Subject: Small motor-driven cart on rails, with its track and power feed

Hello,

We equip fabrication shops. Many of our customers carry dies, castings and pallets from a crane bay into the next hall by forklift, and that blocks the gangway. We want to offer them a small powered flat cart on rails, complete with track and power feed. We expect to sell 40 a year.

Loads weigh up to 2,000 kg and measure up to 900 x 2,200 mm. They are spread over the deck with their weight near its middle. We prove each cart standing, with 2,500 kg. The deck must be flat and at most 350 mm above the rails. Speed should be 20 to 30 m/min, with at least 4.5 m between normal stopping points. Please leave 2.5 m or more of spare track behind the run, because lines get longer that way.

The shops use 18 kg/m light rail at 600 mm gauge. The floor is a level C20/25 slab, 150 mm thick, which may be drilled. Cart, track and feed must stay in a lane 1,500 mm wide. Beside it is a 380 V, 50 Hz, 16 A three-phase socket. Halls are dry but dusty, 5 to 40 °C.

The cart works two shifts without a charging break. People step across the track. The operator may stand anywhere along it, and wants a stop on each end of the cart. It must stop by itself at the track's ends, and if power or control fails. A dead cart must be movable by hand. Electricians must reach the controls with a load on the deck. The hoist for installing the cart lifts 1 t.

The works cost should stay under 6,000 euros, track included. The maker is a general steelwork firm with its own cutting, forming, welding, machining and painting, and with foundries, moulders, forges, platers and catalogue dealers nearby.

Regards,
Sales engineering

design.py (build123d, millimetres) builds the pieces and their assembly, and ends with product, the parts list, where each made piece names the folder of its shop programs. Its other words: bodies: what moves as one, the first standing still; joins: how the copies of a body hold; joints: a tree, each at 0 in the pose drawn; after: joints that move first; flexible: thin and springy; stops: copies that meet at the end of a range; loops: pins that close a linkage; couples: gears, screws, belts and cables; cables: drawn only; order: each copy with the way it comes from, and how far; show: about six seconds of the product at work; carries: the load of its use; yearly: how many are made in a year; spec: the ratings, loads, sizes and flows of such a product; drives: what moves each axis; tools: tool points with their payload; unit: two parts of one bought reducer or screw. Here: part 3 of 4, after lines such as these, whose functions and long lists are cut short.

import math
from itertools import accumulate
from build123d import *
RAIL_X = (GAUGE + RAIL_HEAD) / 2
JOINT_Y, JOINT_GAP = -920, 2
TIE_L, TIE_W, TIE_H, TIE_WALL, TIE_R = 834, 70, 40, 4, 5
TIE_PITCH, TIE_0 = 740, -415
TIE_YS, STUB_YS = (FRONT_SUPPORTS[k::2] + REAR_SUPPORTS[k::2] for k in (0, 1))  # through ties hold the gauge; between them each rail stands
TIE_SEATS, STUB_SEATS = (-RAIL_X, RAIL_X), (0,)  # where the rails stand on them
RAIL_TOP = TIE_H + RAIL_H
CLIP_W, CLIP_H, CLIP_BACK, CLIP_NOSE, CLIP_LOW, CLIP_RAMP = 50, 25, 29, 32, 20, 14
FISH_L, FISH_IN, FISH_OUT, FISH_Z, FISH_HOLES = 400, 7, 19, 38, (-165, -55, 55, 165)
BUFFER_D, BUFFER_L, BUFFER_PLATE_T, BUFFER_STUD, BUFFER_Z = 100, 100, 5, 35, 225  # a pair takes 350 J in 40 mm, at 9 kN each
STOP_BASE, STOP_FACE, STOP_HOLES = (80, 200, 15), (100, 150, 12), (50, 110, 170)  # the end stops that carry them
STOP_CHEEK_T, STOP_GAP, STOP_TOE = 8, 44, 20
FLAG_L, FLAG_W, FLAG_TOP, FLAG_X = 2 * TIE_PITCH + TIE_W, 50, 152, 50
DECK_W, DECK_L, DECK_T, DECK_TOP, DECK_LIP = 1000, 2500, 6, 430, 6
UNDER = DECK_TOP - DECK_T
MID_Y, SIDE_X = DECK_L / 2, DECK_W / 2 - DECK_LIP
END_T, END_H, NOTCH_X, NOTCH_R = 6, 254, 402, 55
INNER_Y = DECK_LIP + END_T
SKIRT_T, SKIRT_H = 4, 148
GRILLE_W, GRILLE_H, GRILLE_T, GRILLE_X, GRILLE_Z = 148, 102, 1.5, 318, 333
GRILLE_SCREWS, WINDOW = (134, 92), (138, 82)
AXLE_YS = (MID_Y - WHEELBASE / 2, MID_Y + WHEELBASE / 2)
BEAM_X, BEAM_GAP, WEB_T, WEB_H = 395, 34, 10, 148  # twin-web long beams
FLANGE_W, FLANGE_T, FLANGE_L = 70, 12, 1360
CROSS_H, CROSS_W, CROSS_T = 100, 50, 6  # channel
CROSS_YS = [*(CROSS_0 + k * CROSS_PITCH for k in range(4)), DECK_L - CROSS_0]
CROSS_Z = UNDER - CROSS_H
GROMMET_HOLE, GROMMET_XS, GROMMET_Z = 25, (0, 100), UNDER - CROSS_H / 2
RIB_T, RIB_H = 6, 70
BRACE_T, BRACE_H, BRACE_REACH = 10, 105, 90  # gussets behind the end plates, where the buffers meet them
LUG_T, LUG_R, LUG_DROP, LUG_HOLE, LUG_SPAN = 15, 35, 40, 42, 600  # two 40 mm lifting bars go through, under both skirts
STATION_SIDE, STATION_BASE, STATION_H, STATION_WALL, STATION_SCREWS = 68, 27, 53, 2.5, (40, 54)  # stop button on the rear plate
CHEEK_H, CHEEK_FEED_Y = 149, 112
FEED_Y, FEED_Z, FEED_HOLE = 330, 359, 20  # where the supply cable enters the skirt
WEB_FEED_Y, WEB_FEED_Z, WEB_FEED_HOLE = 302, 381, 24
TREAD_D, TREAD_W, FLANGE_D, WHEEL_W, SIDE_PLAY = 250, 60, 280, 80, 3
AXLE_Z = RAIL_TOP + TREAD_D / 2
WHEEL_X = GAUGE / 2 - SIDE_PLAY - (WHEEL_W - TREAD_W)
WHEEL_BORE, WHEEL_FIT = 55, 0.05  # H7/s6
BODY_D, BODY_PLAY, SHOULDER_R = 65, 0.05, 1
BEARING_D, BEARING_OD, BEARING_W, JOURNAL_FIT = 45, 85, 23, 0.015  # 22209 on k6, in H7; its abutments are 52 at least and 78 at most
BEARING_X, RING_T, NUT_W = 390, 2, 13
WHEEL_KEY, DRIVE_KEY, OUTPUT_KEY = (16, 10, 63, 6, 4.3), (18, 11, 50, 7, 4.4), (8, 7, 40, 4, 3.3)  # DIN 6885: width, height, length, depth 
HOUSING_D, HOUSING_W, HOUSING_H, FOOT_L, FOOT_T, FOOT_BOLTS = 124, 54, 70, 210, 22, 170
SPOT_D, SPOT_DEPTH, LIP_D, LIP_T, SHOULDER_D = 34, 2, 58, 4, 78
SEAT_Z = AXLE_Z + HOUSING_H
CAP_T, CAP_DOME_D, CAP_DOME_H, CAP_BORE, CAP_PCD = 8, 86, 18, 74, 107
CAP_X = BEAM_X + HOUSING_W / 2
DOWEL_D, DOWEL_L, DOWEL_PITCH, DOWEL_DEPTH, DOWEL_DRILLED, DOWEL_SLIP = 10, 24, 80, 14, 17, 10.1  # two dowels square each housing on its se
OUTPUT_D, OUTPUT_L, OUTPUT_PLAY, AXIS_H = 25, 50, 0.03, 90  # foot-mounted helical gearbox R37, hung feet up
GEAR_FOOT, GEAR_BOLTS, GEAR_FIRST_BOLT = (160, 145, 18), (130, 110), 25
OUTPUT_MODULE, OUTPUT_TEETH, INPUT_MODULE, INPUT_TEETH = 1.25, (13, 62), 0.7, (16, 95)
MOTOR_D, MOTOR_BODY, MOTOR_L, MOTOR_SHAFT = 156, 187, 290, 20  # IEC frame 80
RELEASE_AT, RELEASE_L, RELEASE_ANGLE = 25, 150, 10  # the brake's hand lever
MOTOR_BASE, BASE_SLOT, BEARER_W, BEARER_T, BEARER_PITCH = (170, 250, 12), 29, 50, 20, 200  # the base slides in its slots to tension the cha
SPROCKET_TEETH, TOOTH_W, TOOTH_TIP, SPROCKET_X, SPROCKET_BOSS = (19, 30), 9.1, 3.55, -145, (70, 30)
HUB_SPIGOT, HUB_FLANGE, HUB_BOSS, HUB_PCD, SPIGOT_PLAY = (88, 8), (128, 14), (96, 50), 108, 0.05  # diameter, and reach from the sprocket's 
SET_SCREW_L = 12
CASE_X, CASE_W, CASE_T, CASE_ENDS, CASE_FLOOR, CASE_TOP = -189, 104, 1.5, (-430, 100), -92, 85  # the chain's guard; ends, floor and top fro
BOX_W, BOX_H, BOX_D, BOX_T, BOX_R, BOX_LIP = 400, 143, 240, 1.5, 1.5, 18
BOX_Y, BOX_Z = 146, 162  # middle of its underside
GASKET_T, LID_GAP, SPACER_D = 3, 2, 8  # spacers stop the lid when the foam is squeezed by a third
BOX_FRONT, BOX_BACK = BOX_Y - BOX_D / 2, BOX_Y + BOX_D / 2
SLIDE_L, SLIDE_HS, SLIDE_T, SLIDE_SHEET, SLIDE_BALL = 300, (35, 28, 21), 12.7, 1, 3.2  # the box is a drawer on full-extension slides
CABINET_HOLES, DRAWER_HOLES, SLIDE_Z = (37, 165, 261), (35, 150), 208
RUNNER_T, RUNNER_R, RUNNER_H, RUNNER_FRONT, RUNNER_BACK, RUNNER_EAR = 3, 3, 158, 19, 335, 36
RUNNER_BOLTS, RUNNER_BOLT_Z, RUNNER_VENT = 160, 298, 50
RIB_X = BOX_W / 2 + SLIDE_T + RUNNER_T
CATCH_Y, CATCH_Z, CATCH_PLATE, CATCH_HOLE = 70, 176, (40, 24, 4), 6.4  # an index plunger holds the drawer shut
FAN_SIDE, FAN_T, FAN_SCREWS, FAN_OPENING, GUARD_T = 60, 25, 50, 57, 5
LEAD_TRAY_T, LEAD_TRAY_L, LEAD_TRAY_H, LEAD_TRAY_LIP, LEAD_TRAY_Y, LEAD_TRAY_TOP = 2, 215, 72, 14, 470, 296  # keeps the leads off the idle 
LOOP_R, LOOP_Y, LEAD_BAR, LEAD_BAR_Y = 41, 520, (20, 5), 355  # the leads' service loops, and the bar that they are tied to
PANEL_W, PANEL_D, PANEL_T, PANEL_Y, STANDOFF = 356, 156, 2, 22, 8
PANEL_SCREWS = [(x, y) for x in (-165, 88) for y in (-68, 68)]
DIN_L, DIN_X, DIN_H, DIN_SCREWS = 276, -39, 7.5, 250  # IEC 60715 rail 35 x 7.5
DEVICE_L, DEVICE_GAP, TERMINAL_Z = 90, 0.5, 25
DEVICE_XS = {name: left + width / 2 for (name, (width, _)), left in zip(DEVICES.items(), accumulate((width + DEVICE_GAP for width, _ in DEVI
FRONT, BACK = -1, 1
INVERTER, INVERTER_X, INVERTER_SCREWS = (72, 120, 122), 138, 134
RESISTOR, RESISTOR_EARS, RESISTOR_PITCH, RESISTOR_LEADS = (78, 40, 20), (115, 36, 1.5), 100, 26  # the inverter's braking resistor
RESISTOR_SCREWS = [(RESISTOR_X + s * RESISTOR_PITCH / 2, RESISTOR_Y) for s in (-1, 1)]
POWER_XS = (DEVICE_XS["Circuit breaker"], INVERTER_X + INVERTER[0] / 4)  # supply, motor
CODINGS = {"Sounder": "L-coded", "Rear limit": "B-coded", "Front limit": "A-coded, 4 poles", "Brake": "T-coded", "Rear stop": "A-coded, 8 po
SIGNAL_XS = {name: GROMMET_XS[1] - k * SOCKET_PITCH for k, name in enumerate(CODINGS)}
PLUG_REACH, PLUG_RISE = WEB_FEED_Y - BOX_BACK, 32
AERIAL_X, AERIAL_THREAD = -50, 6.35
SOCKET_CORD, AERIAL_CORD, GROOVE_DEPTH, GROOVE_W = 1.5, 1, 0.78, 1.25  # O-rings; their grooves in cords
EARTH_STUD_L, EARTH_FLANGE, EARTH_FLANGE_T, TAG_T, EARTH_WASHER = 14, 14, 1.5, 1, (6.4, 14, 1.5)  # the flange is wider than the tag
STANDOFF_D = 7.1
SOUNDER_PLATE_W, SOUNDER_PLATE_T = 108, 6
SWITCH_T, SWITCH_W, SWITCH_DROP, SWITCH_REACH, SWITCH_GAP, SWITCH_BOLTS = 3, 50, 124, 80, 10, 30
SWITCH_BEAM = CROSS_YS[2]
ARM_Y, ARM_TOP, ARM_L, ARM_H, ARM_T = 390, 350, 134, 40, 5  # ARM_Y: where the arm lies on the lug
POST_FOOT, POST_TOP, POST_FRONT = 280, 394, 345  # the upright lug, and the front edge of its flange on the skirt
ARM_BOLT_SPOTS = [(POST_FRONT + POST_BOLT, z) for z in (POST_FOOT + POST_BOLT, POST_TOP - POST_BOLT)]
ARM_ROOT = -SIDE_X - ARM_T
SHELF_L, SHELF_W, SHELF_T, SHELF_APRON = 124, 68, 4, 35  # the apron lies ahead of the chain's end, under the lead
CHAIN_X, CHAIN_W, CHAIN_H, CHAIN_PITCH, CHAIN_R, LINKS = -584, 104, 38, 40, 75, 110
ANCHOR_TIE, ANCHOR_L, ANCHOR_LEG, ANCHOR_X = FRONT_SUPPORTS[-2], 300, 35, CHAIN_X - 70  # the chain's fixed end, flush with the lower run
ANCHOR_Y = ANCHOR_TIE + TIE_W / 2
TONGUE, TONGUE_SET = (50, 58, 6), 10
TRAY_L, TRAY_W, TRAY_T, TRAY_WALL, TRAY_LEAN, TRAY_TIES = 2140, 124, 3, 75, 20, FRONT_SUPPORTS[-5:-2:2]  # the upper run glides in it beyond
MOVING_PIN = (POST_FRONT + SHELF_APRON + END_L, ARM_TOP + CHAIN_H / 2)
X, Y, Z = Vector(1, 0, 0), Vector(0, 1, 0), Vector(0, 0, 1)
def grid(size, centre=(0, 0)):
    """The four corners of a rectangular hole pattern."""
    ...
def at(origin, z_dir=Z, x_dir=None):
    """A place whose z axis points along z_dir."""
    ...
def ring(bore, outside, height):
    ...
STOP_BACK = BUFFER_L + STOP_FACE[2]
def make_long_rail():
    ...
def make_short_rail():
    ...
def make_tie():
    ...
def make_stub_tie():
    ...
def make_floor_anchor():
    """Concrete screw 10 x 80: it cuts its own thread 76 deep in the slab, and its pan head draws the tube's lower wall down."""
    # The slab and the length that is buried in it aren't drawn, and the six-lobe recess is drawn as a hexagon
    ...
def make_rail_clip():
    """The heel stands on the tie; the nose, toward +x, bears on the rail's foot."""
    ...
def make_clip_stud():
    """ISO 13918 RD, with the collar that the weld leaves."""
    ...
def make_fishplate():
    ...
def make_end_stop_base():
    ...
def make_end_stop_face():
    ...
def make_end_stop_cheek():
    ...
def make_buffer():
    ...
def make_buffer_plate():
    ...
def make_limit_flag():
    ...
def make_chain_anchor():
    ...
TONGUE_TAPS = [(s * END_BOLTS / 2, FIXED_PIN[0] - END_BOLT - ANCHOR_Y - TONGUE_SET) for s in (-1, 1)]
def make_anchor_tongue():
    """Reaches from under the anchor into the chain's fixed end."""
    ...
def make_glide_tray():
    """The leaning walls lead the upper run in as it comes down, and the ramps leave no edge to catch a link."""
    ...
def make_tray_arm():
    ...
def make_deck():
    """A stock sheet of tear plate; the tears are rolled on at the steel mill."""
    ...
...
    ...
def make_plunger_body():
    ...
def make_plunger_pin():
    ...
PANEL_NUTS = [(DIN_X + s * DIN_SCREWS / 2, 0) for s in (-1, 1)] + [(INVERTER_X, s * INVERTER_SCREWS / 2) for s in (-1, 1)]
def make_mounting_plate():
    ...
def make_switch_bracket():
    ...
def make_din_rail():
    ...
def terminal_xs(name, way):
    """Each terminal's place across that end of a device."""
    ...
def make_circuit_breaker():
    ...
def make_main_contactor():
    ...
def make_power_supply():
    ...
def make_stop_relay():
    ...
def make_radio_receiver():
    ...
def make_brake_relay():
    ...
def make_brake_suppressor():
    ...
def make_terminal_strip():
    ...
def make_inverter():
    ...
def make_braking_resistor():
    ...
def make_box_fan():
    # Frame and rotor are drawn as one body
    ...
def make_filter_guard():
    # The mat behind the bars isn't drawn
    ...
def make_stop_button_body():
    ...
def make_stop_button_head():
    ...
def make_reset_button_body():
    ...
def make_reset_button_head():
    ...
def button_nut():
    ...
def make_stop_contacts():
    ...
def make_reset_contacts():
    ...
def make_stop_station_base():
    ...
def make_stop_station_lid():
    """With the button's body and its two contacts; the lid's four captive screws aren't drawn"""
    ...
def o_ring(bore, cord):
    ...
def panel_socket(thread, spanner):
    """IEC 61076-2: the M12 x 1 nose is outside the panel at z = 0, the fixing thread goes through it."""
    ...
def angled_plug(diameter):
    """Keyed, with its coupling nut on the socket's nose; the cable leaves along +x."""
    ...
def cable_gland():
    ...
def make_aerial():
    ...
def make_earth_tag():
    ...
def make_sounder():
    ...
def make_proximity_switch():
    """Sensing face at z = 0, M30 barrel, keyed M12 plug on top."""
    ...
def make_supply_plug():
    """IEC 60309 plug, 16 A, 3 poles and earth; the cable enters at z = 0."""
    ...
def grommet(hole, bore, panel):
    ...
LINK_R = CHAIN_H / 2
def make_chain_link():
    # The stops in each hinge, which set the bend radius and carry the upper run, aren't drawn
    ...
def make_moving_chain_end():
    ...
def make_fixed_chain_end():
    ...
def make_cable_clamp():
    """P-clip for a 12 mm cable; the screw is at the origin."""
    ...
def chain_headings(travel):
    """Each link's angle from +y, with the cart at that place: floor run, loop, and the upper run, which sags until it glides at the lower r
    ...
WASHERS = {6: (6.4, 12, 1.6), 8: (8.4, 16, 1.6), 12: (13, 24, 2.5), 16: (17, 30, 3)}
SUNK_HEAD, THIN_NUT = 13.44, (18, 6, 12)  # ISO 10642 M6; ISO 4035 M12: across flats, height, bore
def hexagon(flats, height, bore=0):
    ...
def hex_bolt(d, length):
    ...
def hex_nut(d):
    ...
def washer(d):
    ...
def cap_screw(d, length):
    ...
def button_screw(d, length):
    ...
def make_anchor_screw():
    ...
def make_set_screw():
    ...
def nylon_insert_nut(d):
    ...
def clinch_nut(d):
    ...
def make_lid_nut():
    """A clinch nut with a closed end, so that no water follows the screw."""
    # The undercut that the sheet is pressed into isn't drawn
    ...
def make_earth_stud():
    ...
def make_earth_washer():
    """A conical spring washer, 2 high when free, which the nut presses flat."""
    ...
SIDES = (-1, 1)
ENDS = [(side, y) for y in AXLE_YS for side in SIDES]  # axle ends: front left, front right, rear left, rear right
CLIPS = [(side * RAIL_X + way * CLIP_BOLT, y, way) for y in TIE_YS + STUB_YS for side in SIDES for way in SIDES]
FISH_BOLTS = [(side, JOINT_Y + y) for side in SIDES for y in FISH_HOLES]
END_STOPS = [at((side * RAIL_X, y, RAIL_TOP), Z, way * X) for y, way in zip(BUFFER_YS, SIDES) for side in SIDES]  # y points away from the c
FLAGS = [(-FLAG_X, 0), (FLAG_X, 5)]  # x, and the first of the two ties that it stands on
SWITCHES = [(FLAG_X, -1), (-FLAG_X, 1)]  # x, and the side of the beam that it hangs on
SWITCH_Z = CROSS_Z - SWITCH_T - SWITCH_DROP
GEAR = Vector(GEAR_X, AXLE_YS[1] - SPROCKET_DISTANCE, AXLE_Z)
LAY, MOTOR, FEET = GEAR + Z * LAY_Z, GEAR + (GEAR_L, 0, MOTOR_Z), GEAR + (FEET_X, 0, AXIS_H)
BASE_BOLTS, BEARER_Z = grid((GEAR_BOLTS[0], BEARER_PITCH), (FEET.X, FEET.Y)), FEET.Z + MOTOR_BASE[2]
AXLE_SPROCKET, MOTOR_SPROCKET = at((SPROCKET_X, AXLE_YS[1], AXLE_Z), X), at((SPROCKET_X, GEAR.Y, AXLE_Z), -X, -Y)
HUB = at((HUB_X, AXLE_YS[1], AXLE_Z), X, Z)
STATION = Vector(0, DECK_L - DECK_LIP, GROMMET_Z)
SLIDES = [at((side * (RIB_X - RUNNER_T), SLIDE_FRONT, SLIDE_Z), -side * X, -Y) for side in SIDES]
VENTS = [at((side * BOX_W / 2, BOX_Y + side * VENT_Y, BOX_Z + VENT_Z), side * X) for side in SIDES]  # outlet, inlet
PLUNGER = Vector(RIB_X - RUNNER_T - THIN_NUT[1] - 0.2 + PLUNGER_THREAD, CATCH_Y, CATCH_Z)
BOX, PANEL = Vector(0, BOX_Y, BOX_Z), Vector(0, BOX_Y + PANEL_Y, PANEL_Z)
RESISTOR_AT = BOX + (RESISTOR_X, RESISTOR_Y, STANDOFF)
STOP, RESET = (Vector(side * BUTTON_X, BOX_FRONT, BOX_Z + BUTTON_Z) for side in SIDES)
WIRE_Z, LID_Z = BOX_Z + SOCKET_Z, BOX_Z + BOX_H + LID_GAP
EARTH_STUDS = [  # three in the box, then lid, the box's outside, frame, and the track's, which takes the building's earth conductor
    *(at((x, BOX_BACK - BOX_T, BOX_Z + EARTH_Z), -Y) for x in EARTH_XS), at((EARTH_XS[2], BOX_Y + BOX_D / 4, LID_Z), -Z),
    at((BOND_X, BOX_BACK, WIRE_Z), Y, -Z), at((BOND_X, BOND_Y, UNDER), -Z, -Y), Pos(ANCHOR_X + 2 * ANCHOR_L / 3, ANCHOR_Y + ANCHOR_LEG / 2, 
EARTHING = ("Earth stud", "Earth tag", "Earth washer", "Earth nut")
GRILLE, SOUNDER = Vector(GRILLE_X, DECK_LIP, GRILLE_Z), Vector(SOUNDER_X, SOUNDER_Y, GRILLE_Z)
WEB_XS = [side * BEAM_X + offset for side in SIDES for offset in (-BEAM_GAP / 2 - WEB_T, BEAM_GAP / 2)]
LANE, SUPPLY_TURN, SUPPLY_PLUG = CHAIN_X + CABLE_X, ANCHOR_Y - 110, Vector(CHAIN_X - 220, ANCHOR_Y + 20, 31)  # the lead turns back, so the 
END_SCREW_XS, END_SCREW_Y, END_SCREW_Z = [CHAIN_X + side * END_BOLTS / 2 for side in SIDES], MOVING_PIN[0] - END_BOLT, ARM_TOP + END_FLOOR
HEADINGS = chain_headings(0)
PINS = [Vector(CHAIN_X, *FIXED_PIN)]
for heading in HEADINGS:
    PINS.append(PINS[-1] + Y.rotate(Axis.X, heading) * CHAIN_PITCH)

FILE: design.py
def outward(side, x, y, z=AXLE_Z):
    """z points out of the cart's side, y up."""
    return at((side * x, y, z), side * X, side * Y)


def on_axle(side, x, y):
    """z points out along the axle, the keyway up."""
    return at((side * x, y, AXLE_Z), side * X, Z)


def on_motor(depth):
    """z points to the tail, and x, the terminal box's side, to the front."""
    return at(MOTOR + X * depth, X, -Y)


def set_screws(hub, z, bore, key):
    """Their tips are on the key and on the shaft."""
    return [hub * at(Z * z + way * (tip + SET_SCREW_L), way) for way, tip in ((X, bore / 2 - key[3] + key[1]), (Y, bore / 2))]


def circle_of(diameter, z):
    return [Pos(diameter / 2 * math.cos(math.radians(a)), diameter / 2 * math.sin(math.radians(a)), z) for a in range(45, 360, 90)]


PLACES = {
    "Tie": [Pos(0, y, TIE_H / 2) for y in TIE_YS],
    "Stub tie": [Pos(side * RAIL_X, y, TIE_H / 2) for y in STUB_YS for side in SIDES],
    "Floor anchor": [Pos(x, y, TIE_WALL) for y in TIE_YS + STUB_YS for x in TIE_SEATS],
    "Clip stud": [Pos(x, y, TIE_H) for x, y, _ in CLIPS],
    "Long rail": [Pos(side * RAIL_X, JOINT_Y, TIE_H) for side in SIDES],
    "Short rail": [at((side * RAIL_X, JOINT_Y, TIE_H), Z, -X) for side in SIDES],
    "Rail clip": [at((x, y, TIE_H), Z, -way * X) for x, y, way in CLIPS],
    "Clip washer": [Pos(x, y, TIE_H + CLIP_H) for x, y, _ in CLIPS],
    "Clip nut": [Pos(x, y, TIE_H + CLIP_H + WASHERS[16][2]) for x, y, _ in CLIPS],
    "Fishplate": [at((side * RAIL_X, JOINT_Y, TIE_H + FISH_Z), Z, way * X) for side in SIDES for way in SIDES],
    "Fish bolt": [outward(side, RAIL_X + FISH_OUT, y, TIE_H + FISH_Z) for side, y in FISH_BOLTS],
    "Fish nut": [at((side * (RAIL_X - FISH_OUT), y, TIE_H + FISH_Z), -side * X) for side, y in FISH_BOLTS],
    "End stop base": [stop * Pos(0, STOP_BACK) for stop in END_STOPS],
    "End stop face": [stop * at(Y * STOP_BACK, -Y) for stop in END_STOPS],
    "End stop cheek": [stop * at((x, STOP_BACK, STOP_BASE[2]), X) for stop in END_STOPS for x in (-STOP_GAP / 2 - STOP_CHEEK_T, STOP_GAP / 2)],
    **{name: [stop * Pos(0, STOP_BACK + y, STOP_BASE[2] + z) for stop in END_STOPS for y in STOP_HOLES] for name, z in (("End stop washer", 0), ("End stop bolt", WASHERS[12][2]))},
    **{name: [stop * at((0, BUFFER_L, BUFFER_Z - RAIL_TOP), -Y) for stop in END_STOPS] for name in ("Buffer", "Buffer plate")},
    "Buffer nut": [stop * at((0, STOP_BACK, BUFFER_Z - RAIL_TOP), Y) for stop in END_STOPS],
    "Limit flag": [Pos(x, TIE_YS[tie] + TIE_PITCH, TIE_H) for x, tie in FLAGS],
    "Chain anchor": [Pos(ANCHOR_X, ANCHOR_Y, CHAIN_H)],
    "Anchor tongue": [Pos(CHAIN_X, ANCHOR_Y + TONGUE_SET, CHAIN_H - ARM_T - TONGUE[2])],
    "Anchor gland": [at((LANE, ANCHOR_Y, LINK_R), -Y)],
    "Anchor screw": [Pos(CHAIN_X + x, ANCHOR_Y + TONGUE_SET + y, CHAIN_H) for x, y in TONGUE_TAPS],
    "Tray arm": [Pos(ANCHOR_X, y + TIE_W / 2, CHAIN_H - TRAY_T) for y in TRAY_TIES],
    "Glide tray": [Pos(CHAIN_X, (sum(TRAY_TIES) + TIE_W + ANCHOR_LEG) / 2, CHAIN_H - TRAY_T / 2)],
    "Supply plug": [at(SUPPLY_PLUG, Y)],
    "Fixed chain end": [Pos(PINS[0])],
    "Chain link": [Location(pin, (heading, 0, 0)) for pin, heading in zip(PINS, HEADINGS)],
    "Moving chain end": [at((CHAIN_X, *MOVING_PIN), -Z)],

    "Deck": [Pos(0, MID_Y, DECK_TOP)],
    "Front plate": [at((0, INNER_Y, UNDER), -Y)],
    "Rear plate": [at((0, DECK_L - DECK_LIP, UNDER), -Y)],
    "Left skirt": [at((-SIDE_X, MID_Y, UNDER), X)],
    "Right skirt": [at((SIDE_X - SKIRT_T, MID_Y, UNDER), X)],
    "Beam web": [at((x, MID_Y, UNDER), X) for x in WEB_XS],
    "Beam flange": [Pos(side * BEAM_X, MID_Y, UNDER - WEB_H - FLANGE_T / 2) for side in SIDES],
    "Bearing seat": [at((side * BEAM_X, y, SEAT_Z), Z, Y) for side, y in ENDS],
    "Cross beam": [Pos(0, y - CROSS_W / 2, GROMMET_Z) for y in CROSS_YS if y != SWITCH_BEAM],
    "Switch beam": [Pos(0, SWITCH_BEAM - CROSS_W / 2, GROMMET_Z)],
    "Deck rib": [at((x, y - CROSS_W / 2, UNDER), X) for y in CROSS_YS[:3] for x in (-RIB_X - RIB_T, RIB_X)],
    "Drive bay rib": [at((x, CROSS_YS[3] - CROSS_W / 2, UNDER), X) for x in (-RIB_X - RIB_T, RIB_X)],
    "Box cheek": [at((x, 0, UNDER), X) for x in (-RIB_X - RIB_T, RIB_X)],
    "Outrigger": [at((side * (BEAM_X + BEAM_GAP / 2 + WEB_T), y + side * RIB_T / 2, UNDER), -side * Y, side * X) for side in SIDES for y in CROSS_YS],
    "Buffer gusset": [at((side * RAIL_X - way * BRACE_T / 2, y, UNDER), way * X, way * Y) for y, way in ((0, 1), (DECK_L, -1)) for side in SIDES],
    "Lifting lug": [at((side * BEAM_X - LUG_T / 2, MID_Y + way * LUG_SPAN / 2, UNDER - WEB_H - FLANGE_T - LUG_DROP), X) for side in SIDES for way in SIDES],
    "Motor bearer": [Pos(0, FEET.Y + way * BEARER_PITCH / 2, BEARER_Z) for way in SIDES],

    "Lead tray": [Pos(0, LEAD_TRAY_Y, LEAD_TRAY_TOP - LEAD_TRAY_T / 2)],
    "Lead bar": [Pos(0, LEAD_BAR_Y, LEAD_TRAY_TOP + 2 * LOOP_R - LEAD_BAR[1] / 2)],
    "Arm pad": [at((SKIRT_T - SIDE_X, *PAD_AT), X)],
    "Sounder plate": [at(SOUNDER + Y * SOUNDER_PLATE_T, -Y)],
    "Beam grommet": [at((x, y - CROSS_W / 2, GROMMET_Z), Y) for x, y in [*((GROMMET_XS[0], y) for y in CROSS_YS[1:]), *((GROMMET_XS[1], y) for y in CROSS_YS[:4])]]
    + [at((-RIB_X - RIB_T, WEB_FEED_Y, WEB_FEED_Z), X), at((RIB_X, CHEEK_FEED_Y, GROMMET_Z), X)],
    "Web grommet": [at((x, WEB_FEED_Y, WEB_FEED_Z), X) for x in WEB_XS[:2]],
    "Skirt grommet": [at((-SIDE_X, FEED_Y, FEED_Z), X)],
    "Grille": [at(GRILLE, -Y)],
    "Grille screw": [at(GRILLE + (x, -GRILLE_T, z), -Y) for x, z in grid(GRILLE_SCREWS)],
    "Sounder": [at(SOUNDER, -Y)],
    "Sounder screw": [at(SOUNDER + (x, -3, z), -Y) for x, z in SOUNDER_HOLES],
    "Rear gland": [at(STATION - Y * END_T, -Y)],
    "Stop station base": [at(STATION, Y)],
    "Stop station screw": [at(STATION + (x, STATION_WALL, z), Y) for x, z in grid(STATION_SCREWS)],
    **{name: [at(STATION + Y * STATION_H, Y)] for name in ("Stop station lid", "Stop station head")},
    "Arm lug": [at((-SIDE_X, POST_HEEL, POST_FOOT), X)],
    "Tow arm": [Pos(ARM_ROOT - ARM_T, ARM_Y, ARM_TOP - SHELF_T)],
    "Arm shelf": [Pos(ARM_ROOT, POST_FRONT, ARM_TOP - SHELF_T)],
    "Arm washer": [at((ARM_ROOT, y, z), -X) for y, z in ARM_BOLT_SPOTS],
    "Arm bolt": [at((ARM_ROOT - WASHERS[8][2], y, z), -X) for y, z in ARM_BOLT_SPOTS],
    "Cable clamp": [Pos(END_SCREW_XS[0], END_SCREW_Y, END_SCREW_Z)],
    "Chain washer": [Pos(END_SCREW_XS[1], END_SCREW_Y, END_SCREW_Z)],
    "Chain screw": [Pos(x, END_SCREW_Y, END_SCREW_Z + under) for x, under in zip(END_SCREW_XS, (2, WASHERS[6][2]))],
    "Chain nut": [at((x, END_SCREW_Y, ARM_TOP - SHELF_T), -Z) for x in END_SCREW_XS],

    "Idle axle": [on_axle(1, 0, AXLE_YS[0])],
    "Driven axle": [on_axle(1, 0, AXLE_YS[1])],
    "Wheel": [on_axle(side, WHEEL_X, y) for side, y in ENDS],
    "Wheel key": [Pos(side * (WHEEL_X + WHEEL_W / 2), y, AXLE_Z + WHEEL_BORE / 2 - WHEEL_KEY[3]) for side, y in ENDS],
    "Bearing housing": [outward(side, BEAM_X, y) for side, y in ENDS],
    "Housing dowel": [Pos(side * BEAM_X, y + way * DOWEL_PITCH / 2, SEAT_Z - DOWEL_DEPTH) for side, y in ENDS for way in SIDES],
    "Shaft seal": [outward(side, BEAM_X - HOUSING_W / 2 + LIP_T, y) for side, y in ENDS],
    "Bearing inner ring": [outward(side, BEARING_X, y) for side, y in ENDS],
    "Bearing outer ring": [outward(side, BEARING_X, y) for side, y in ENDS],
    "Locating ring": [outward(1, x, y) for y in AXLE_YS for x in (BEARING_X - RING_T, BEARING_X + BEARING_W)],  # the right bearings are fixed, the left ones float
    "Lock nut": [outward(side, BEARING_X + BEARING_W, y) for side, y in ENDS],
    "Bearing cap": [outward(side, CAP_X, y) for side, y in ENDS],
    "Cap screw": [outward(side, CAP_X, y) * spot for side, y in ENDS for spot in circle_of(CAP_PCD, CAP_T)],
    "Grease nipple": [outward(side, CAP_X + CAP_DOME_H, y) for side, y in ENDS],
    "Housing washer": [at((side * BEAM_X, y + way * FOOT_BOLTS / 2, SEAT_Z - FOOT_T + SPOT_DEPTH), -Z) for side, y in ENDS for way in SIDES],
    "Housing bolt": [at((side * BEAM_X, y + way * FOOT_BOLTS / 2, SEAT_Z - FOOT_T + SPOT_DEPTH - WASHERS[16][2]), -Z) for side, y in ENDS for way in SIDES],

    "Drive key": [Pos(DRIVE_KEY_X, AXLE_YS[1], AXLE_Z + BODY_D / 2 - DRIVE_KEY[3])],
    "Sprocket hub": [HUB],
    "Axle sprocket": [AXLE_SPROCKET],
    "Sprocket screw": [at((HUB_X - TOOTH_W, AXLE_YS[1], AXLE_Z), -X) * spot for spot in circle_of(HUB_PCD, 0)],
    "Set screw": [*set_screws(HUB, HUB_SET_Z, BODY_D - BODY_PLAY, DRIVE_KEY), *set_screws(MOTOR_SPROCKET, SPROCKET_SET_Z, OUTPUT_D - OUTPUT_PLAY, OUTPUT_KEY)],
    "Roller chain": [AXLE_SPROCKET],
    "Motor sprocket": [MOTOR_SPROCKET],
    "Output key": [at(GEAR + (-OUTPUT_L / 2, OUTPUT_KEY[3] - OUTPUT_D / 2, 0), -Y)],
    "Gearbox housing": [Pos(GEAR)],
    "Output shaft": [at(GEAR, X, -Y)],
    "Lay shaft": [at(LAY, X)],
    "Motor housing": [on_motor(0)],
    "Motor stator": [on_motor(0)],
    "Motor rotor": [on_motor(0)],
    "Motor bearing": [on_motor(depth) for depth in MOTOR_BEARINGS],
    "Brake disc": [on_motor(MOTOR_BODY)],
    "Brake magnet": [on_motor(MOTOR_BODY)],
    "Release lever": [on_motor(MOTOR_BODY + RELEASE_AT)],
    "Motor fan": [on_motor(MOTOR_L - 46)],
    "Fan cowl": [on_motor(MOTOR_L)],
    "Motor base": [Pos(FEET)],
    "Foot bolt": [Pos(FEET + (x, y, MOTOR_BASE[2])) for x, y in grid(GEAR_BOLTS)],
    "Foot nut": [at(FEET + (x, y, -GEAR_FOOT[2]), -Z) for x, y in grid(GEAR_BOLTS)],
    **{name: [at((x, y, FEET.Z - z), -Z) for x, y in BASE_BOLTS] for name, z in (("Base washer", 0), ("Base bolt", WASHERS[12][2]))},
    "Chain guard": [at((CASE_X, AXLE_YS[1], AXLE_Z), X)],
    "Chain guard side": [at((CASE_X + CASE_W, AXLE_YS[1], AXLE_Z), X)],
    "Chain guard screw": [at((CASE_TAP[0], AXLE_YS[1] + y, BEARER_Z - CASE_T), -Z) for y in CASE_HOLES],
    "Switch bracket": [at((x, SWITCH_BEAM, CROSS_Z - SWITCH_T), Z, way * Y) for x, way in SWITCHES],
    "Switch washer": [at((x, SWITCH_BEAM, CROSS_Z - SWITCH_T), -Z) for x in CROSS_TAPS],
    "Switch bolt": [at((x, SWITCH_BEAM, CROSS_Z - SWITCH_T - WASHERS[6][2]), -Z) for x in CROSS_TAPS],
    "Proximity switch": [Pos(x, SWITCH_BEAM + way * SWITCH_REACH, FLAG_TOP + SWITCH_GAP) for x, way in SWITCHES],
    "Upper switch nut": [Pos(x, SWITCH_BEAM + way * SWITCH_REACH, SWITCH_Z + SWITCH_T) for x, way in SWITCHES],
    "Lower switch nut": [at((x, SWITCH_BEAM + way * SWITCH_REACH, SWITCH_Z), -Z) for x, way in SWITCHES],

    **{name: [at((side * RIB_X, 0, RUNNER_Z), side * X)] for name, side in zip(("Left runner", "Right runner"), SIDES)},
    "Runner screw": [at((side * (RIB_X - RUNNER_T), y, RUNNER_BOLT_Z), -side * X) for side in SIDES for y, _ in CHEEK_HOLES],
    "Slide cabinet rail": SLIDES,
    "Slide middle rail": SLIDES,
    "Slide catch": SLIDES,
    "Slide screw": [slide * Pos(-x, 0, SLIDE_SHEET) for slide in SLIDES for x in CABINET_HOLES],
    **{name: [at(PLUNGER, X)] for name in ("Plunger body", "Plunger pin")},
    "Plunger nut": [at((x, CATCH_Y, CATCH_Z), X) for x in (RIB_X - RUNNER_T - THIN_NUT[1], RIB_X)],
    **{name: [at((x, BOX_BACK, WIRE_Z), Y, Z)] for name, x in [*zip(("Supply coupler", "Motor plug"), POWER_XS), *((f"{name} plug", x) for name, x in SIGNAL_XS.items())]},

    "Control box": [Pos(BOX)],
    "Box end": [at(BOX + side * X * BOX_W / 2, Z, side * X) for side in SIDES],
    "Catch plate": [at((BOX_W / 2, CATCH_Y, CATCH_Z), X)],
    "Slide drawer rail": SLIDES,
    "Drawer nut": [slide * Pos(-x, 0, SLIDE_T + BOX_T) for slide in SLIDES for x in DRAWER_HOLES],
    "Drawer screw": [slide * at((-x, 0, SLIDE_T - SLIDE_SHEET), -Z) for slide in SLIDES for x in DRAWER_HOLES],
    "Box fan": [VENTS[1] * Pos(0, 0, -BOX_T - FAN_T)],
    "Filter guard": VENTS,
    **{name: [vent * Pos(x, y, GUARD_T) for x, y in VENT_SCREWS] for name, vent in zip(("Guard screw", "Fan screw"), VENTS)},
    "Vent nut": [vent * at((x, y, -BOX_T - depth), -Z) for vent, depth in zip(VENTS, (0, FAN_T)) for x, y in VENT_SCREWS],
    "Lid nut": [at(BOX + (x, y, BOX_H - BOX_T), -Z) for x, y in LID_SCREWS],
    "Lid gasket": [Pos(BOX + Z * (BOX_H + (LID_GAP - GASKET_T) / 2))],  # drawn at its free thickness, in the middle of its gap
    "Lid spacer": [Pos(BOX + (x, y, BOX_H)) for x, y in LID_SCREWS],
    "Box lid": [Pos(0, BOX_Y, LID_Z)],
    "Lid screw": [Pos(x, BOX_Y + y, LID_Z + BOX_T) for x, y in LID_SCREWS],
    "Standoff": [Pos(BOX + (x, y, 0)) for x, y, _ in FLOOR_HOLES],
    "Mounting plate": [Pos(PANEL - Z * PANEL_T)],
    "Plate nut": [at(PANEL + (x, y, -PANEL_T), -Z) for x, y in PANEL_NUTS],
    "Plate screw": [Pos(PANEL + (x, y, 0)) for x, y in PANEL_SCREWS],
    "DIN rail": [Pos(PANEL + X * DIN_X)],
    "DIN rail screw": [Pos(PANEL + (x, y, 1)) for x, y in PANEL_NUTS[:2]],
    **{name: [Pos(PANEL + (x, 0, DIN_H))] for name, x in DEVICE_XS.items()},
    "Inverter": [Pos(PANEL + X * INVERTER_X)],
    "Inverter screw": [Pos(PANEL + (x, y, 3)) for x, y in PANEL_NUTS[2:]],
    "Braking resistor": [Pos(RESISTOR_AT)],
    "Resistor screw": [Pos(BOX + (x, y, STANDOFF + RESISTOR_EARS[2])) for x, y in RESISTOR_SCREWS],
    **{name: [at(STOP, -Y)] for name in ("Stop button body", "Stop button head", "Stop contacts")},
    **{name: [at(RESET, -Y)] for name in ("Reset button body", "Reset button head", "Reset contacts")},
    "Button nut": [at(button + Y * BOX_T, Y) for button in (STOP, RESET)],
    **{name: [at((x, BOX_BACK, WIRE_Z), Y, Z)] for name, x in [*zip(("Supply inlet", "Motor socket"), POWER_XS), *((f"{name} socket", x) for name, x in SIGNAL_XS.items())]},
    "Power socket nut": [at((x, BOX_BACK - BOX_T, WIRE_Z), -Y) for x in POWER_XS],
    "Signal socket nut": [at((x, BOX_BACK - BOX_T, WIRE_Z), -Y) for x in SIGNAL_XS.values()],
    **{name: [at((x, BOX_BACK + GROOVE_DEPTH * cord / 2, WIRE_Z), Y) for x in xs]
       for name, xs, cord in (("Power socket seal", POWER_XS, SOCKET_CORD), ("Signal socket seal", SIGNAL_XS.values(), SOCKET_CORD), ("Aerial seal", [AERIAL_X], AERIAL_CORD))},
    "Aerial": [at((AERIAL_X, BOX_BACK, WIRE_Z), Y)],
    "Aerial nut": [at((AERIAL_X, BOX_BACK - BOX_T, WIRE_Z), -Y)],
    **{name: [stud * Pos(0, 0, z) for stud in EARTH_STUDS] for name, z in zip(EARTHING, accumulate((0, EARTH_FLANGE_T, TAG_T, EARTH_WASHER[2])))},
}


def placed(name, piece):
    return [place * piece for place in PLACES[name]]


if __name__ == "__main__":
    assembly = Compound(children=[
        *placed("Tie", make_tie()),  # Tie
        *placed("Stub tie", make_stub_tie()),  # Stub tie
        *placed("Floor anchor", make_floor_anchor()),  # Floor anchor
        *placed("Clip stud", make_clip_stud()),  # Clip stud
        *placed("Long rail", make_long_rail()),  # Long rail
        *placed("Short rail", make_short_rail()),  # Short rail
        *placed("Rail clip", make_rail_clip()),  # Rail clip
        *placed("Clip washer", washer(16)),  # Clip washer
        *placed("Clip nut", hex_nut(16)),  # Clip nut
        *placed("Fishplate", make_fishplate()),  # Fishplate
        *placed("Fish bolt", hex_bolt(16, 60)),  # Fish bolt
        *placed("Fish nut", nylon_insert_nut(16)),  # Fish nut
        *placed("End stop base", make_end_stop_base()),  # End stop base
        *placed("End stop face", make_end_stop_face()),  # End stop face
        *placed("End stop cheek", make_end_stop_cheek()),  # End stop cheek
        *placed("End stop washer", washer(12)),  # End stop washer
        *placed("End stop bolt", hex_bolt(12, 35)),  # End stop bolt
        *placed("Buffer", make_buffer()),  # Buffer
        *placed("Buffer plate", make_buffer_plate()),  # Buffer plate
        *placed("Buffer nut", nylon_insert_nut(16)),  # Buffer nut
        *placed("Limit flag", make_limit_flag()),  # Limit flag
        *placed("Chain anchor", make_chain_anchor()),  # Chain anchor
        *placed("Anchor tongue", make_anchor_tongue()),  # Anchor tongue
        *placed("Anchor gland", cable_gland()),  # Anchor gland
        *placed("Anchor screw", make_anchor_screw()),  # Anchor screw
        *placed("Tray arm", make_tray_arm()),  # Tray arm
        *placed("Glide tray", make_glide_tray()),  # Glide tray
        *placed("Supply plug", make_supply_plug()),  # Supply plug
        *placed("Fixed chain end", make_fixed_chain_end()),  # Fixed chain end
        *placed("Chain link", make_chain_link()),  # Chain link
        *placed("Moving chain end", make_moving_chain_end()),  # Moving chain end
        *placed("Deck", make_deck()),  # Deck
        *placed("Front plate", make_front_plate()),  # Front plate
        *placed("Rear plate", make_rear_plate()),  # Rear plate
        *placed("Left skirt", make_left_skirt()),  # Left skirt
        *placed("Right skirt", make_right_skirt()),  # Right skirt
        *placed("Beam web", make_beam_web()),  # Beam web
        *placed("Beam flange", make_beam_flange()),  # Beam flange
        *placed("Bearing seat", make_bearing_seat()),  # Bearing seat
        *placed("Cross beam", make_cross_beam()),  # Cross beam
        *placed("Switch beam", make_switch_beam()),  # Switch beam
        *placed("Deck rib", make_deck_rib()),  # Deck rib
        *placed("Drive bay rib", make_drive_bay_rib()),  # Drive bay rib
        *placed("Box cheek", make_box_cheek()),  # Box cheek
        *placed("Outrigger", make_outrigger()),  # Outrigger
        *placed("Buffer gusset", make_buffer_gusset()),  # Buffer gusset
        *placed("Lifting lug", make_lifting_lug()),  # Lifting lug
        *placed("Motor bearer", make_motor_bearer()),  # Motor bearer
        *placed("Lead tray", make_lead_tray()),  # Lead tray
        *placed("Lead bar", make_lead_bar()),  # Lead bar
        *placed("Arm pad", make_arm_pad()),  # Arm pad
        *placed("Sounder plate", make_sounder_plate()),  # Sounder plate
        *placed("Beam grommet", grommet(GROMMET_HOLE, 18, CROSS_T)),  # Beam grommet
        *placed("Web grommet", grommet(WEB_FEED_HOLE, 16, WEB_T)),  # Web grommet
        *placed("Skirt grommet", grommet(FEED_HOLE, 13, SKIRT_T)),  # Skirt grommet
        *placed("Grille", make_grille()),  # Grille
        *placed("Grille screw", button_screw(3, 8)),  # Grille screw
        *placed("Sounder", make_sounder()),  # Sounder
        *placed("Sounder screw", button_screw(4, 8)),  # Sounder screw
        *placed("Rear gland", cable_gland()),  # Rear gland
        *placed("Stop station base", make_stop_station_base()),  # Stop station base
        *placed("Stop station screw", button_screw(4, 8)),  # Stop station screw
        *placed("Stop station lid", make_stop_station_lid()),  # Stop station lid
        *placed("Stop station head", make_stop_button_head()),  # Stop station head
        *placed("Arm lug", make_arm_lug()),  # Arm lug
        *placed("Tow arm", make_tow_arm()),  # Tow arm
        *placed("Arm shelf", make_arm_shelf()),  # Arm shelf
        *placed("Arm washer", washer(8)),  # Arm washer
        *placed("Arm bolt", hex_bolt(8, 20)),  # Arm bolt
        *placed("Cable clamp", make_cable_clamp()),  # Cable clamp
        *placed("Chain washer", washer(6)),  # Chain washer
        *placed("Chain screw", cap_screw(6, 20)),  # Chain screw
        *placed("Chain nut", nylon_insert_nut(6)),  # Chain nut
        *placed("Idle axle", make_idle_axle()),  # Idle axle
        *placed("Driven axle", make_driven_axle()),  # Driven axle
        *placed("Wheel", make_wheel()),  # Wheel
        *placed("Wheel key", make_wheel_key()),  # Wheel key
        *placed("Bearing housing", make_bearing_housing()),  # Bearing housing
        *placed("Housing dowel", make_housing_dowel()),  # Housing dowel
        *placed("Shaft seal", make_shaft_seal()),  # Shaft seal
        *placed("Bearing inner ring", make_bearing_inner_ring()),  # Bearing inner ring
        *placed("Bearing outer ring", make_bearing_outer_ring()),  # Bearing outer ring
        *placed("Locating ring", make_locating_ring()),  # Locating ring
        *placed("Lock nut", make_lock_nut()),  # Lock nut
        *placed("Bearing cap", make_bearing_cap()),  # Bearing cap
        *placed("Cap screw", cap_screw(8, 20)),  # Cap screw
        *placed("Grease nipple", make_grease_nipple()),  # Grease nipple
        *placed("Housing washer", washer(16)),  # Housing washer
        *placed("Housing bolt", hex_bolt(16, 40)),  # Housing bolt
        *placed("Drive key", make_drive_key()),  # Drive key
        *placed("Sprocket hub", make_sprocket_hub()),  # Sprocket hub
        *placed("Axle sprocket", make_axle_sprocket()),  # Axle sprocket
        *placed("Sprocket screw", cap_screw(8, 20)),  # Sprocket screw
        *placed("Set screw", make_set_screw()),  # Set screw
        *placed("Roller chain", make_roller_chain()),  # Roller chain
        *placed("Motor sprocket", make_motor_sprocket()),  # Motor sprocket
        *placed("Output key", make_output_key()),  # Output key
        *placed("Gearbox housing", make_gearbox_housing()),  # Gearbox housing
        *placed("Output shaft", make_output_shaft()),  # Output shaft
        *placed("Lay shaft", make_lay_shaft()),  # Lay shaft
        *placed("Motor housing", make_motor_housing()),  # Motor housing
        *placed("Motor stator", make_motor_stator()),  # Motor stator
        *placed("Motor rotor", make_motor_rotor()),  # Motor rotor
        *placed("Motor bearing", make_motor_bearing()),  # Motor bearing
        *placed("Brake disc", make_brake_disc()),  # Brake disc
        *placed("Brake magnet", make_brake_magnet()),  # Brake magnet
        *placed("Release lever", make_release_lever()),  # Release lever
        *placed("Motor fan", make_motor_fan()),  # Motor fan
        *placed("Fan cowl", make_fan_cowl()),  # Fan cowl
        *placed("Motor base", make_motor_base()),  # Motor base
        *placed("Foot bolt", hex_bolt(8, 40)),  # Foot bolt
        *placed("Foot nut", nylon_insert_nut(8)),  # Foot nut
        *placed("Base washer", washer(12)),  # Base washer
        *placed("Base bolt", hex_bolt(12, 35)),  # Base bolt
        *placed("Chain guard", make_chain_guard()),  # Chain guard
        *placed("Chain guard side", make_chain_guard_side()),  # Chain guard side
        *placed("Chain guard screw", button_screw(6, 12)),  # Chain guard screw
        *placed("Switch bracket", make_switch_bracket()),  # Switch bracket
        *placed("Switch washer", washer(6)),  # Switch washer
        *placed("Switch bolt", hex_bolt(6, 12)),  # Switch bolt
        *placed("Proximity switch", make_proximity_switch()),  # Proximity switch
        *placed("Upper switch nut", hexagon(36, 5, 30)),  # Upper switch nut
        *placed("Lower switch nut", hexagon(36, 5, 30)),  # Lower switch nut
        *placed("Left runner", make_left_runner()),  # Left runner
        *placed("Right runner", make_right_runner()),  # Right runner
        *placed("Runner screw", button_screw(6, 10)),  # Runner screw
        *placed("Slide cabinet rail", make_slide_cabinet_rail()),  # Slide cabinet rail
        *placed("Slide middle rail", make_slide_middle_rail()),  # Slide middle rail
        *placed("Slide catch", make_slide_catch()),  # Slide catch
        *placed("Slide screw", button_screw(4, 6)),  # Slide screw
        *placed("Plunger body", make_plunger_body()),  # Plunger body
        *placed("Plunger pin", make_plunger_pin()),  # Plunger pin
        *placed("Plunger nut", hexagon(*THIN_NUT)),  # Plunger nut
        *placed("Supply coupler", angled_plug(20)),  # Supply coupler
        *placed("Motor plug", angled_plug(20)),  # Motor plug
        *placed("Sounder plug", angled_plug(14)),  # Sounder plug
        *placed("Rear limit plug", angled_plug(14)),  # Rear limit plug
        *placed("Front limit plug", angled_plug(14)),  # Front limit plug
        *placed("Brake plug", angled_plug(14)),  # Brake plug
        *placed("Rear stop plug", angled_plug(14)),  # Rear stop plug
        *placed("Control box", make_control_box()),  # Control box
        *placed("Box end", make_box_end()),  # Box end
        *placed("Catch plate", make_catch_plate()),  # Catch plate
        *placed("Slide drawer rail", make_slide_drawer_rail()),  # Slide drawer rail
        *placed("Drawer nut", clinch_nut(4)),  # Drawer nut
        *placed("Drawer screw", button_screw(4, 6)),  # Drawer screw
        *placed("Box fan", make_box_fan()),  # Box fan
        *placed("Filter guard", make_filter_guard()),  # Filter guard
        *placed("Guard screw", button_screw(4, 10)),  # Guard screw
        *placed("Fan screw", button_screw(4, 35)),  # Fan screw
        *placed("Vent nut", hex_nut(4)),  # Vent nut
        *placed("Lid nut", make_lid_nut()),  # Lid nut
        *placed("Lid gasket", make_lid_gasket()),  # Lid gasket
        *placed("Lid spacer", ring(4.3, SPACER_D, LID_GAP)),  # Lid spacer
        *placed("Box lid", make_box_lid()),  # Box lid
        *placed("Lid screw", button_screw(4, 10)),  # Lid screw
        *placed("Standoff", ring(4, STANDOFF_D, STANDOFF)),  # Standoff
        *placed("Mounting plate", make_mounting_plate()),  # Mounting plate
        *placed("Plate nut", clinch_nut(4)),  # Plate nut
        *placed("Plate screw", button_screw(4, 8)),  # Plate screw
        *placed("DIN rail", make_din_rail()),  # DIN rail
        *placed("DIN rail screw", button_screw(4, 6)),  # DIN rail screw
        *placed("Circuit breaker", make_circuit_breaker()),  # Circuit breaker
        *placed("Main contactor", make_main_contactor()),  # Main contactor
        *placed("Power supply", make_power_supply()),  # Power supply
        *placed("Stop relay", make_stop_relay()),  # Stop relay
        *placed("Radio receiver", make_radio_receiver()),  # Radio receiver
        *placed("Brake relay", make_brake_relay()),  # Brake relay
        *placed("Brake suppressor", make_brake_suppressor()),  # Brake suppressor
        *placed("Terminal strip", make_terminal_strip()),  # Terminal strip
        *placed("Inverter", make_inverter()),  # Inverter
        *placed("Inverter screw", button_screw(4, 8)),  # Inverter screw
        *placed("Braking resistor", make_braking_resistor()),  # Braking resistor
        *placed("Resistor screw", button_screw(4, 8)),  # Resistor screw
        *placed("Stop button body", make_stop_button_body()),  # Stop button body
        *placed("Stop button head", make_stop_button_head()),  # Stop button head

        *placed("Stop contacts", make_stop_contacts()),  # Stop contacts
        *placed("Reset button body", make_reset_button_body()),  # Reset button body
        *placed("Reset button head", make_reset_button_head()),  # Reset button head
        *placed("Reset contacts", make_reset_contacts()),  # Reset contacts
        *placed("Button nut", button_nut()),  # Button nut
        *placed("Supply inlet", panel_socket(20, 27)),  # Supply inlet
        *placed("Motor socket", panel_socket(20, 27)),  # Motor socket
        *placed("Power socket nut", hexagon(24, 4, 20)),  # Power socket nut
        *placed("Sounder socket", panel_socket(12, 18)),  # Sounder socket
        *placed("Rear limit socket", panel_socket(12, 18)),  # Rear limit socket
        *placed("Front limit socket", panel_socket(12, 18)),  # Front limit socket
        *placed("Brake socket", panel_socket(12, 18)),  # Brake socket
        *placed("Rear stop socket", panel_socket(12, 18)),  # Rear stop socket
        *placed("Signal socket nut", hexagon(15, 4, 12)),  # Signal socket nut
        *placed("Power socket seal", o_ring(20, SOCKET_CORD)),  # Power socket seal
        *placed("Signal socket seal", o_ring(12, SOCKET_CORD)),  # Signal socket seal
        *placed("Aerial seal", o_ring(AERIAL_THREAD, AERIAL_CORD)),  # Aerial seal
        *placed("Aerial", make_aerial()),  # Aerial
        *placed("Aerial nut", hexagon(9.5, 2.5, AERIAL_THREAD)),  # Aerial nut
        *placed("Earth stud", make_earth_stud()),  # Earth stud
        *placed("Earth tag", make_earth_tag()),  # Earth tag
        *placed("Earth washer", make_earth_washer()),  # Earth washer
        *placed("Earth nut", nylon_insert_nut(6)),  # Earth nut
    ])


# ---------------------------------------------------------------- The product
def every(*names):
    return [f"{name}-{k + 1}" for name in names for k in range(len(PLACES[name]))]


def some(name, *numbers):
    return [f"{name}-{k}" for k in numbers]


def listed(first, last):
    """The copies of these two pieces and of all that stand between them in PLACES."""
    names = list(PLACES)
    return every(*names[names.index(first):names.index(last) + 1])


def support(x, y):
    """The tie, or the stub on that side, that lies at y."""
    return f"Tie-{TIE_YS.index(y) + 1}" if y in TIE_YS else f"Stub tie-{2 * STUB_YS.index(y) + (2 if x > 0 else 1)}"


def made(name, material, finish):
    return {name: {"folder": name.lower().replace(" ", "_"), "material": material, "finish": finish}}


def bought(what, material, finish, grams=None, *threads):
    return {"bought": what, "material": material, "finish": finish, **({"grams": grams} if grams else {}), **({"threads": list(threads)} if threads else {})}


def thread(male, d, pitch, start, end, x=0, y=0):
    return {"male": male, "d": d, "pitch": pitch, "from": [x, y, start], "to": [x, y, end]}


def cross_thread(way, z, inside, outside):
    """An M8 set screw's hole in a hub."""
    return {"male": False, "d": 8, "pitch": 1.25, "from": list(Z * z + way * outside), "to": list(Z * z + way * inside)}


def route(body, radius, *points):
    """A cable's way through straight runs with rounded corners."""
    points = [Vector(p) for p in points]
    ways = [(b - a).normalized() for a, b in zip(points, points[1:])]
    spots = [(points[0], ways[0])]
    for corner, before, after in zip(points[1:], ways, ways[1:]):
        back = radius * math.tan(math.radians(before.get_angle(after)) / 2)
        spots += [(corner - before * back, before), (corner + after * back, after)]
    return [[body, list(spot), list(way)] for spot, way in [*spots, (points[-1], ways[-1])]]


def cable(d, finish, *points):
    """Inside the box."""
    return {"d": d, "finish": finish, "through": route("box", 3.4 * d, *points)}


def loop_top(d):
    return LEAD_TRAY_TOP + 2 * LOOP_R + d / 2


def lead(d, finish, start, *points, beyond=()):
    """Up from the box's back, along the lead tray, round the service loop to the lead bar, and on through the frame."""
    x, y, _ = start
    middle = Vector(x, LOOP_Y, loop_top(d) - LOOP_R)
    low = middle.Z - LOOP_R
    return {"d": d, "finish": finish, "through": [
        *route("box", LOOP_R, start, (x, y, low), (x, y + LOOP_R + 10, low)),
        *(["left middle rail", list(middle + out * LOOP_R), list(way)] for out, way in ((-Z, Y), (Y, Z), (Z, -Y))),
        *route("cart", 3.4 * d, (x, LEAD_BAR_Y, loop_top(d)), *points), *beyond]}


def plug_mouth(x):
    return x, BOX_BACK + PLUG_REACH, WIRE_Z + PLUG_RISE


def rearward(d, finish, x, turn, lane, *points):
    """A lead that turns round ahead of the lead bar, at turn = (x, y, z), and runs back over the loops into its lane through the second beam."""
    return lead(d, finish, plug_mouth(x), (x, turn[1], loop_top(d)), turn, (turn[0], LOOP_Y, turn[2]), (lane[0], CROSS_YS[1] - CROSS_W, lane[1]), *points)


def terminal(way, label):
    """Where a wire goes in, as "Stop relay A1"."""
    name, mark = label.rsplit(" ", 1)
    x, length = (INVERTER_X, INVERTER[1]) if name == "Inverter" else (DEVICE_XS[name], DEVICE_L)
    return Vector(x + terminal_xs(name, way)[mark], PANEL.Y + way * (length / 2 - 6), WIRE_Z)


def loom(way, rise, *wires):
    """Wires side by side, each out of its terminal, up, along and down again."""
    ends = [(kind, terminal(way, start), terminal(way, end), PANEL.Y + way * (DEVICE_L / 2 + 8 + 2.6 * k)) for k, (kind, start, end) in enumerate(wires)]
    return [cable(*kind, a, (a.X, y, WIRE_Z), (a.X, y, WIRE_Z + rise), (b.X, y, WIRE_Z + rise), (b.X, y, WIRE_Z), b) for kind, a, b, y in ends]


def tails(x, *cores):
    """A socket's wires, fanned out to their terminals."""
    ends = [(kind, Vector(x + 2.6 * (k - (len(cores) - 1) / 2), BOX_BACK - 8, WIRE_Z), terminal(BACK, label)) for k, (kind, label) in enumerate(cores)]
    return [cable(*kind, a, a - Y * 6, b + Y * 12, b) for kind, a, b in ends]


def under_loom(kind, label, *points):
    """From these points down, and under the loom to a terminal at the front."""
    (x, y, _), b = points[-1], terminal(FRONT, label)
    return cable(*kind, *points, (x, y, WIRE_Z - 12), (b.X, b.Y - 27, WIRE_Z - 12), b - Y * 12, b)


def button_wires(button, dx, *labels):
    """From the upper and the lower terminal of one contact."""
    return [under_loom(PLUS, label, button + (dx, 43, dz), button + (dx, lane, dz)) for dz, lane, label in zip((12, -12), (57, 52), labels)]


def resistor_lead(outlet, label):
    """Along the box's floor, under the buttons' wires, and up to the inverter."""
    a, b = RESISTOR_AT + outlet - X * 6, terminal(FRONT, label)
    return cable(2.5, "white rubber", a, (b.X, a.Y, a.Z), (b.X, b.Y - 16, a.Z), b - Y * 16, b)


def tag(k, reach=22):
    """The mouth of an earth tag's barrel, or a point in line with it."""
    return (EARTH_STUDS[k] * Pos(-reach, 0, EARTH_FLANGE_T + 3)).position


def put(copies, way=Z, travel=150):
    return {"put": copies, "from": list(way), "travel": travel}


def by_path(copies, *moves):
    return {"put": copies, "path": [list(move) for move in moves]}


def from_inside(name, first, numbers=None):
    """A nut goes in through the box's mouth and round its lip; its last move is along its own axis."""
    places = {k: PLACES[name][k - 1] for k in numbers or range(1, len(PLACES[name]) + 1)}
    return [by_path([f"{name}-{k}"], Plane(place).z_dir * first, (BOX - place.position).normalized().project_to_plane(Plane.XY) * 30, Z * 160) for k, place in places.items()]


def along_axis(name, numbers=None, travel=70, sign=1):
    """Each copy comes in along its own z axis."""
    steps = {}
    for k in numbers or range(1, len(PLACES[name]) + 1):
        way = tuple(round(v) for v in Plane(PLACES[name][k - 1]).z_dir * sign)
        steps.setdefault(way, []).append(f"{name}-{k}")
    return [put(copies, way, travel) for way, copies in steps.items()]


def earthing(*numbers):
    return [step for name in EARTHING for step in along_axis(name, numbers, 15)]


def axle_ends(first):
    """Wheels, housings, bearings and caps on both ends of one axle."""
    ends = (first, first + 1)
    return [put(some("Wheel key", *ends), Z, 30), *along_axis("Wheel", ends, 170), *along_axis("Bearing housing", ends, 80), *along_axis("Shaft seal", ends, 80), *along_axis("Locating ring", [first], 60),
            *(put([f"Bearing inner ring-{k}", f"Bearing outer ring-{k}"], side * X, 60) for k, side in zip(ends, SIDES)), *along_axis("Lock nut", ends, 30), *along_axis("Locating ring", [first + 1], 30),
            *along_axis("Bearing cap", ends, 30), *along_axis("Cap screw", range(4 * first - 3, 4 * first + 5), 30), *along_axis("Grease nipple", ends, 15),
            *along_axis("Housing dowel", range(2 * first - 1, 2 * first + 3), 20)]


def end_stop(k):
    """Welded up on the bench, and given its buffer."""
    away = Plane(END_STOPS[k - 1]).y_dir
    return {"group": f"end stop {k}", "steps": [put(some("End stop base", k)), put(some("End stop face", k), -away, 20), put(some("End stop cheek", 2 * k - 1, 2 * k)),
                                                put([f"Buffer-{k}", f"Buffer plate-{k}"], -away, 50), *along_axis("Buffer nut", [k], 30)]}


def bend(headings):
    """The angle at each pin, from the fixed end to the moving end."""
    return [b - a for a, b in zip([0, *headings], [*headings, 180])]


def chain_hinge(k):
    """One length of the chain is hinged link by link on the track, the other on the cart; the closing pin, which has the same stops as the rest, joins them."""
    way, drawn = 1 if k < CLOSING_PIN else -1, bend(HEADINGS)[k]
    on, moves = CHAIN_BODIES[k:k + 2][::way]
    return {"name": f"chain {k + 1}", "type": "hinge", "on": on, "moves": moves, "at": list(PINS[k]), "axis": [way, 0, 0], "range": [-2 - drawn, 32 - drawn], "limp": True}


def drive_to(start, end):
    step = int(math.copysign(CHAIN_PITCH / 4, end - start))
    return [{"move": {"travel": travel, **{f"chain {k + 1}": round(now - drawn, 5) for k, (now, drawn) in enumerate(zip(bend(chain_headings(travel)), bend(HEADINGS))) if k != CLOSING_PIN}},
             "seconds": round(abs(step) / SPEED, 4), "steady": True} for travel in range(start + step, end + step, step)]


S235, YELLOW, GREY, BOX_WHITE = "mild steel S235", "#f7c800 paint", "#b4b4ae paint", "#eceeea paint"
MOTOR_BLUE, RUNNER_GREY, BLACK = "#2c6a8e paint", "#8e949e paint", "black plastic"
POWER_CONNECTOR = "M12 S-coded, 3 poles and earth, 630 V 12 A, IP67"
GEARMOTOR = "brake gearmotor: foot-mounted helical gearbox R37, 28.32:1, 200 N m, shaft 25 x 50; motor IEC 80, 0.55 kW, 380 V, 1400 rpm; spring brake 8 N m 24 V with self-returning hand release"
BUFFER, SLIDE = "crane buffer 100 x 100, cellular polyurethane on a steel plate with an M16 stud", "telescopic ball slide 35 x 300, full extension, with end stops and release catch, 25 kg"
INDEX_PLUNGER, STOP_STATION = "index plunger M12x1.5, pin 6, travel 6, with rest position", "latching emergency stop switch in a surface box 68 x 68 x 53, 40 mm head, 2 NC"
CHAIN = "drag chain, nylon, 38 x 104, pitch 40, bend radius 75, with end brackets"
BEARING = "spherical roller bearing 22209, 45 x 85 x 23"
STOP_BUTTON, RESET_BUTTON = "latching emergency stop switch with yellow collar, 22 mm hole, 40 mm head, 2 NC", "push button 22 mm, 36 mm mushroom head, momentary, 1 NO"
RATIO = math.prod(wheel / pinion for pinion, wheel in (INPUT_TEETH, OUTPUT_TEETH, SPROCKET_TEETH))
MOTOR_RPM, MOTOR_TORQUE, EFFICIENCY, OVERLOAD = 1400, 3.75, 0.93, 1.5
SPEED = round(MOTOR_RPM / RATIO / 60 * math.pi * TREAD_D)  # mm/s, 25 m/min
PULL = round(MOTOR_TORQUE * RATIO * EFFICIENCY / (TREAD_D / 2000), -1)  # N at the rail
PAYLOAD = 2000
FRONT_LIMIT = round(TIE_YS[FLAGS[0][1] + 1] + TIE_W / 2 - SWITCH_BEAM - SWITCH_REACH)  # the travel at which the front switch meets its flag

UNDER_DECK = ["Front plate", "Rear plate", "Left skirt", "Right skirt", "Beam web", "Cross beam", "Switch beam", "Deck rib", "Drive bay rib", "Box cheek", "Outrigger", "Buffer gusset", "Sounder plate"]
FRAME = [*UNDER_DECK, "Beam flange", "Bearing seat", "Lifting lug", "Motor bearer", "Lead tray", "Lead bar", "Arm pad"]
TRACK = [*listed("Tie", "Fixed chain end"), *(f"{name}-{len(EARTH_STUDS)}" for name in EARTHING)]
GEARMOTOR_PARTS, BOX_HEADS = listed("Gearbox housing", "Fan cowl"), every("Stop button head", "Reset button head")
PLUGS, SIGNAL_SOCKETS = listed("Supply coupler", "Rear stop plug"), [f"{name} socket" for name in CODINGS]
TURNING = ("Wheel", "Wheel key", "Bearing inner ring", "Lock nut")
MOVING = {
    "idle wheelset": ["Idle axle-1", *(copy for name in TURNING for copy in some(name, 1, 2))],
    "driven wheelset": [*every("Driven axle", "Drive key", "Sprocket hub", "Axle sprocket", "Sprocket screw"), *some("Set screw", 1, 2), *(copy for name in TURNING for copy in some(name, 3, 4))],
    "output shaft": [*every("Output shaft", "Output key", "Motor sprocket"), *some("Set screw", 3, 4)], "lay shaft": every("Lay shaft"), "rotor": every("Motor rotor", "Brake disc", "Motor fan"), "release lever": every("Release lever"),
    "box": [*(copy for copy in listed("Control box", "Aerial nut") if copy not in BOX_HEADS), *PLUGS, *(copy for name in EARTHING for copy in some(name, 1, 2, 3, 4, 5))],
    "left middle rail": every("Slide middle rail", "Slide catch")[::2], "right middle rail": every("Slide middle rail", "Slide catch")[1::2], "plunger pin": every("Plunger pin"),
    "stop head": BOX_HEADS[:1], "reset head": BOX_HEADS[1:], "rear stop head": every("Stop station head"),
    **{f"link {k + 1}": [copy] for k, copy in enumerate(every("Chain link"))}}
CHAIN_BODIES, CLOSING_PIN = ["track", *(f"link {k + 1}" for k in range(LINKS)), "cart"], 70
BEAMS = [*some("Cross beam", 1, 2), "Switch beam-1", *some("Cross beam", 3, 4)]  # from the front
RIBS = [*every("Deck rib"), *every("Drive bay rib")]
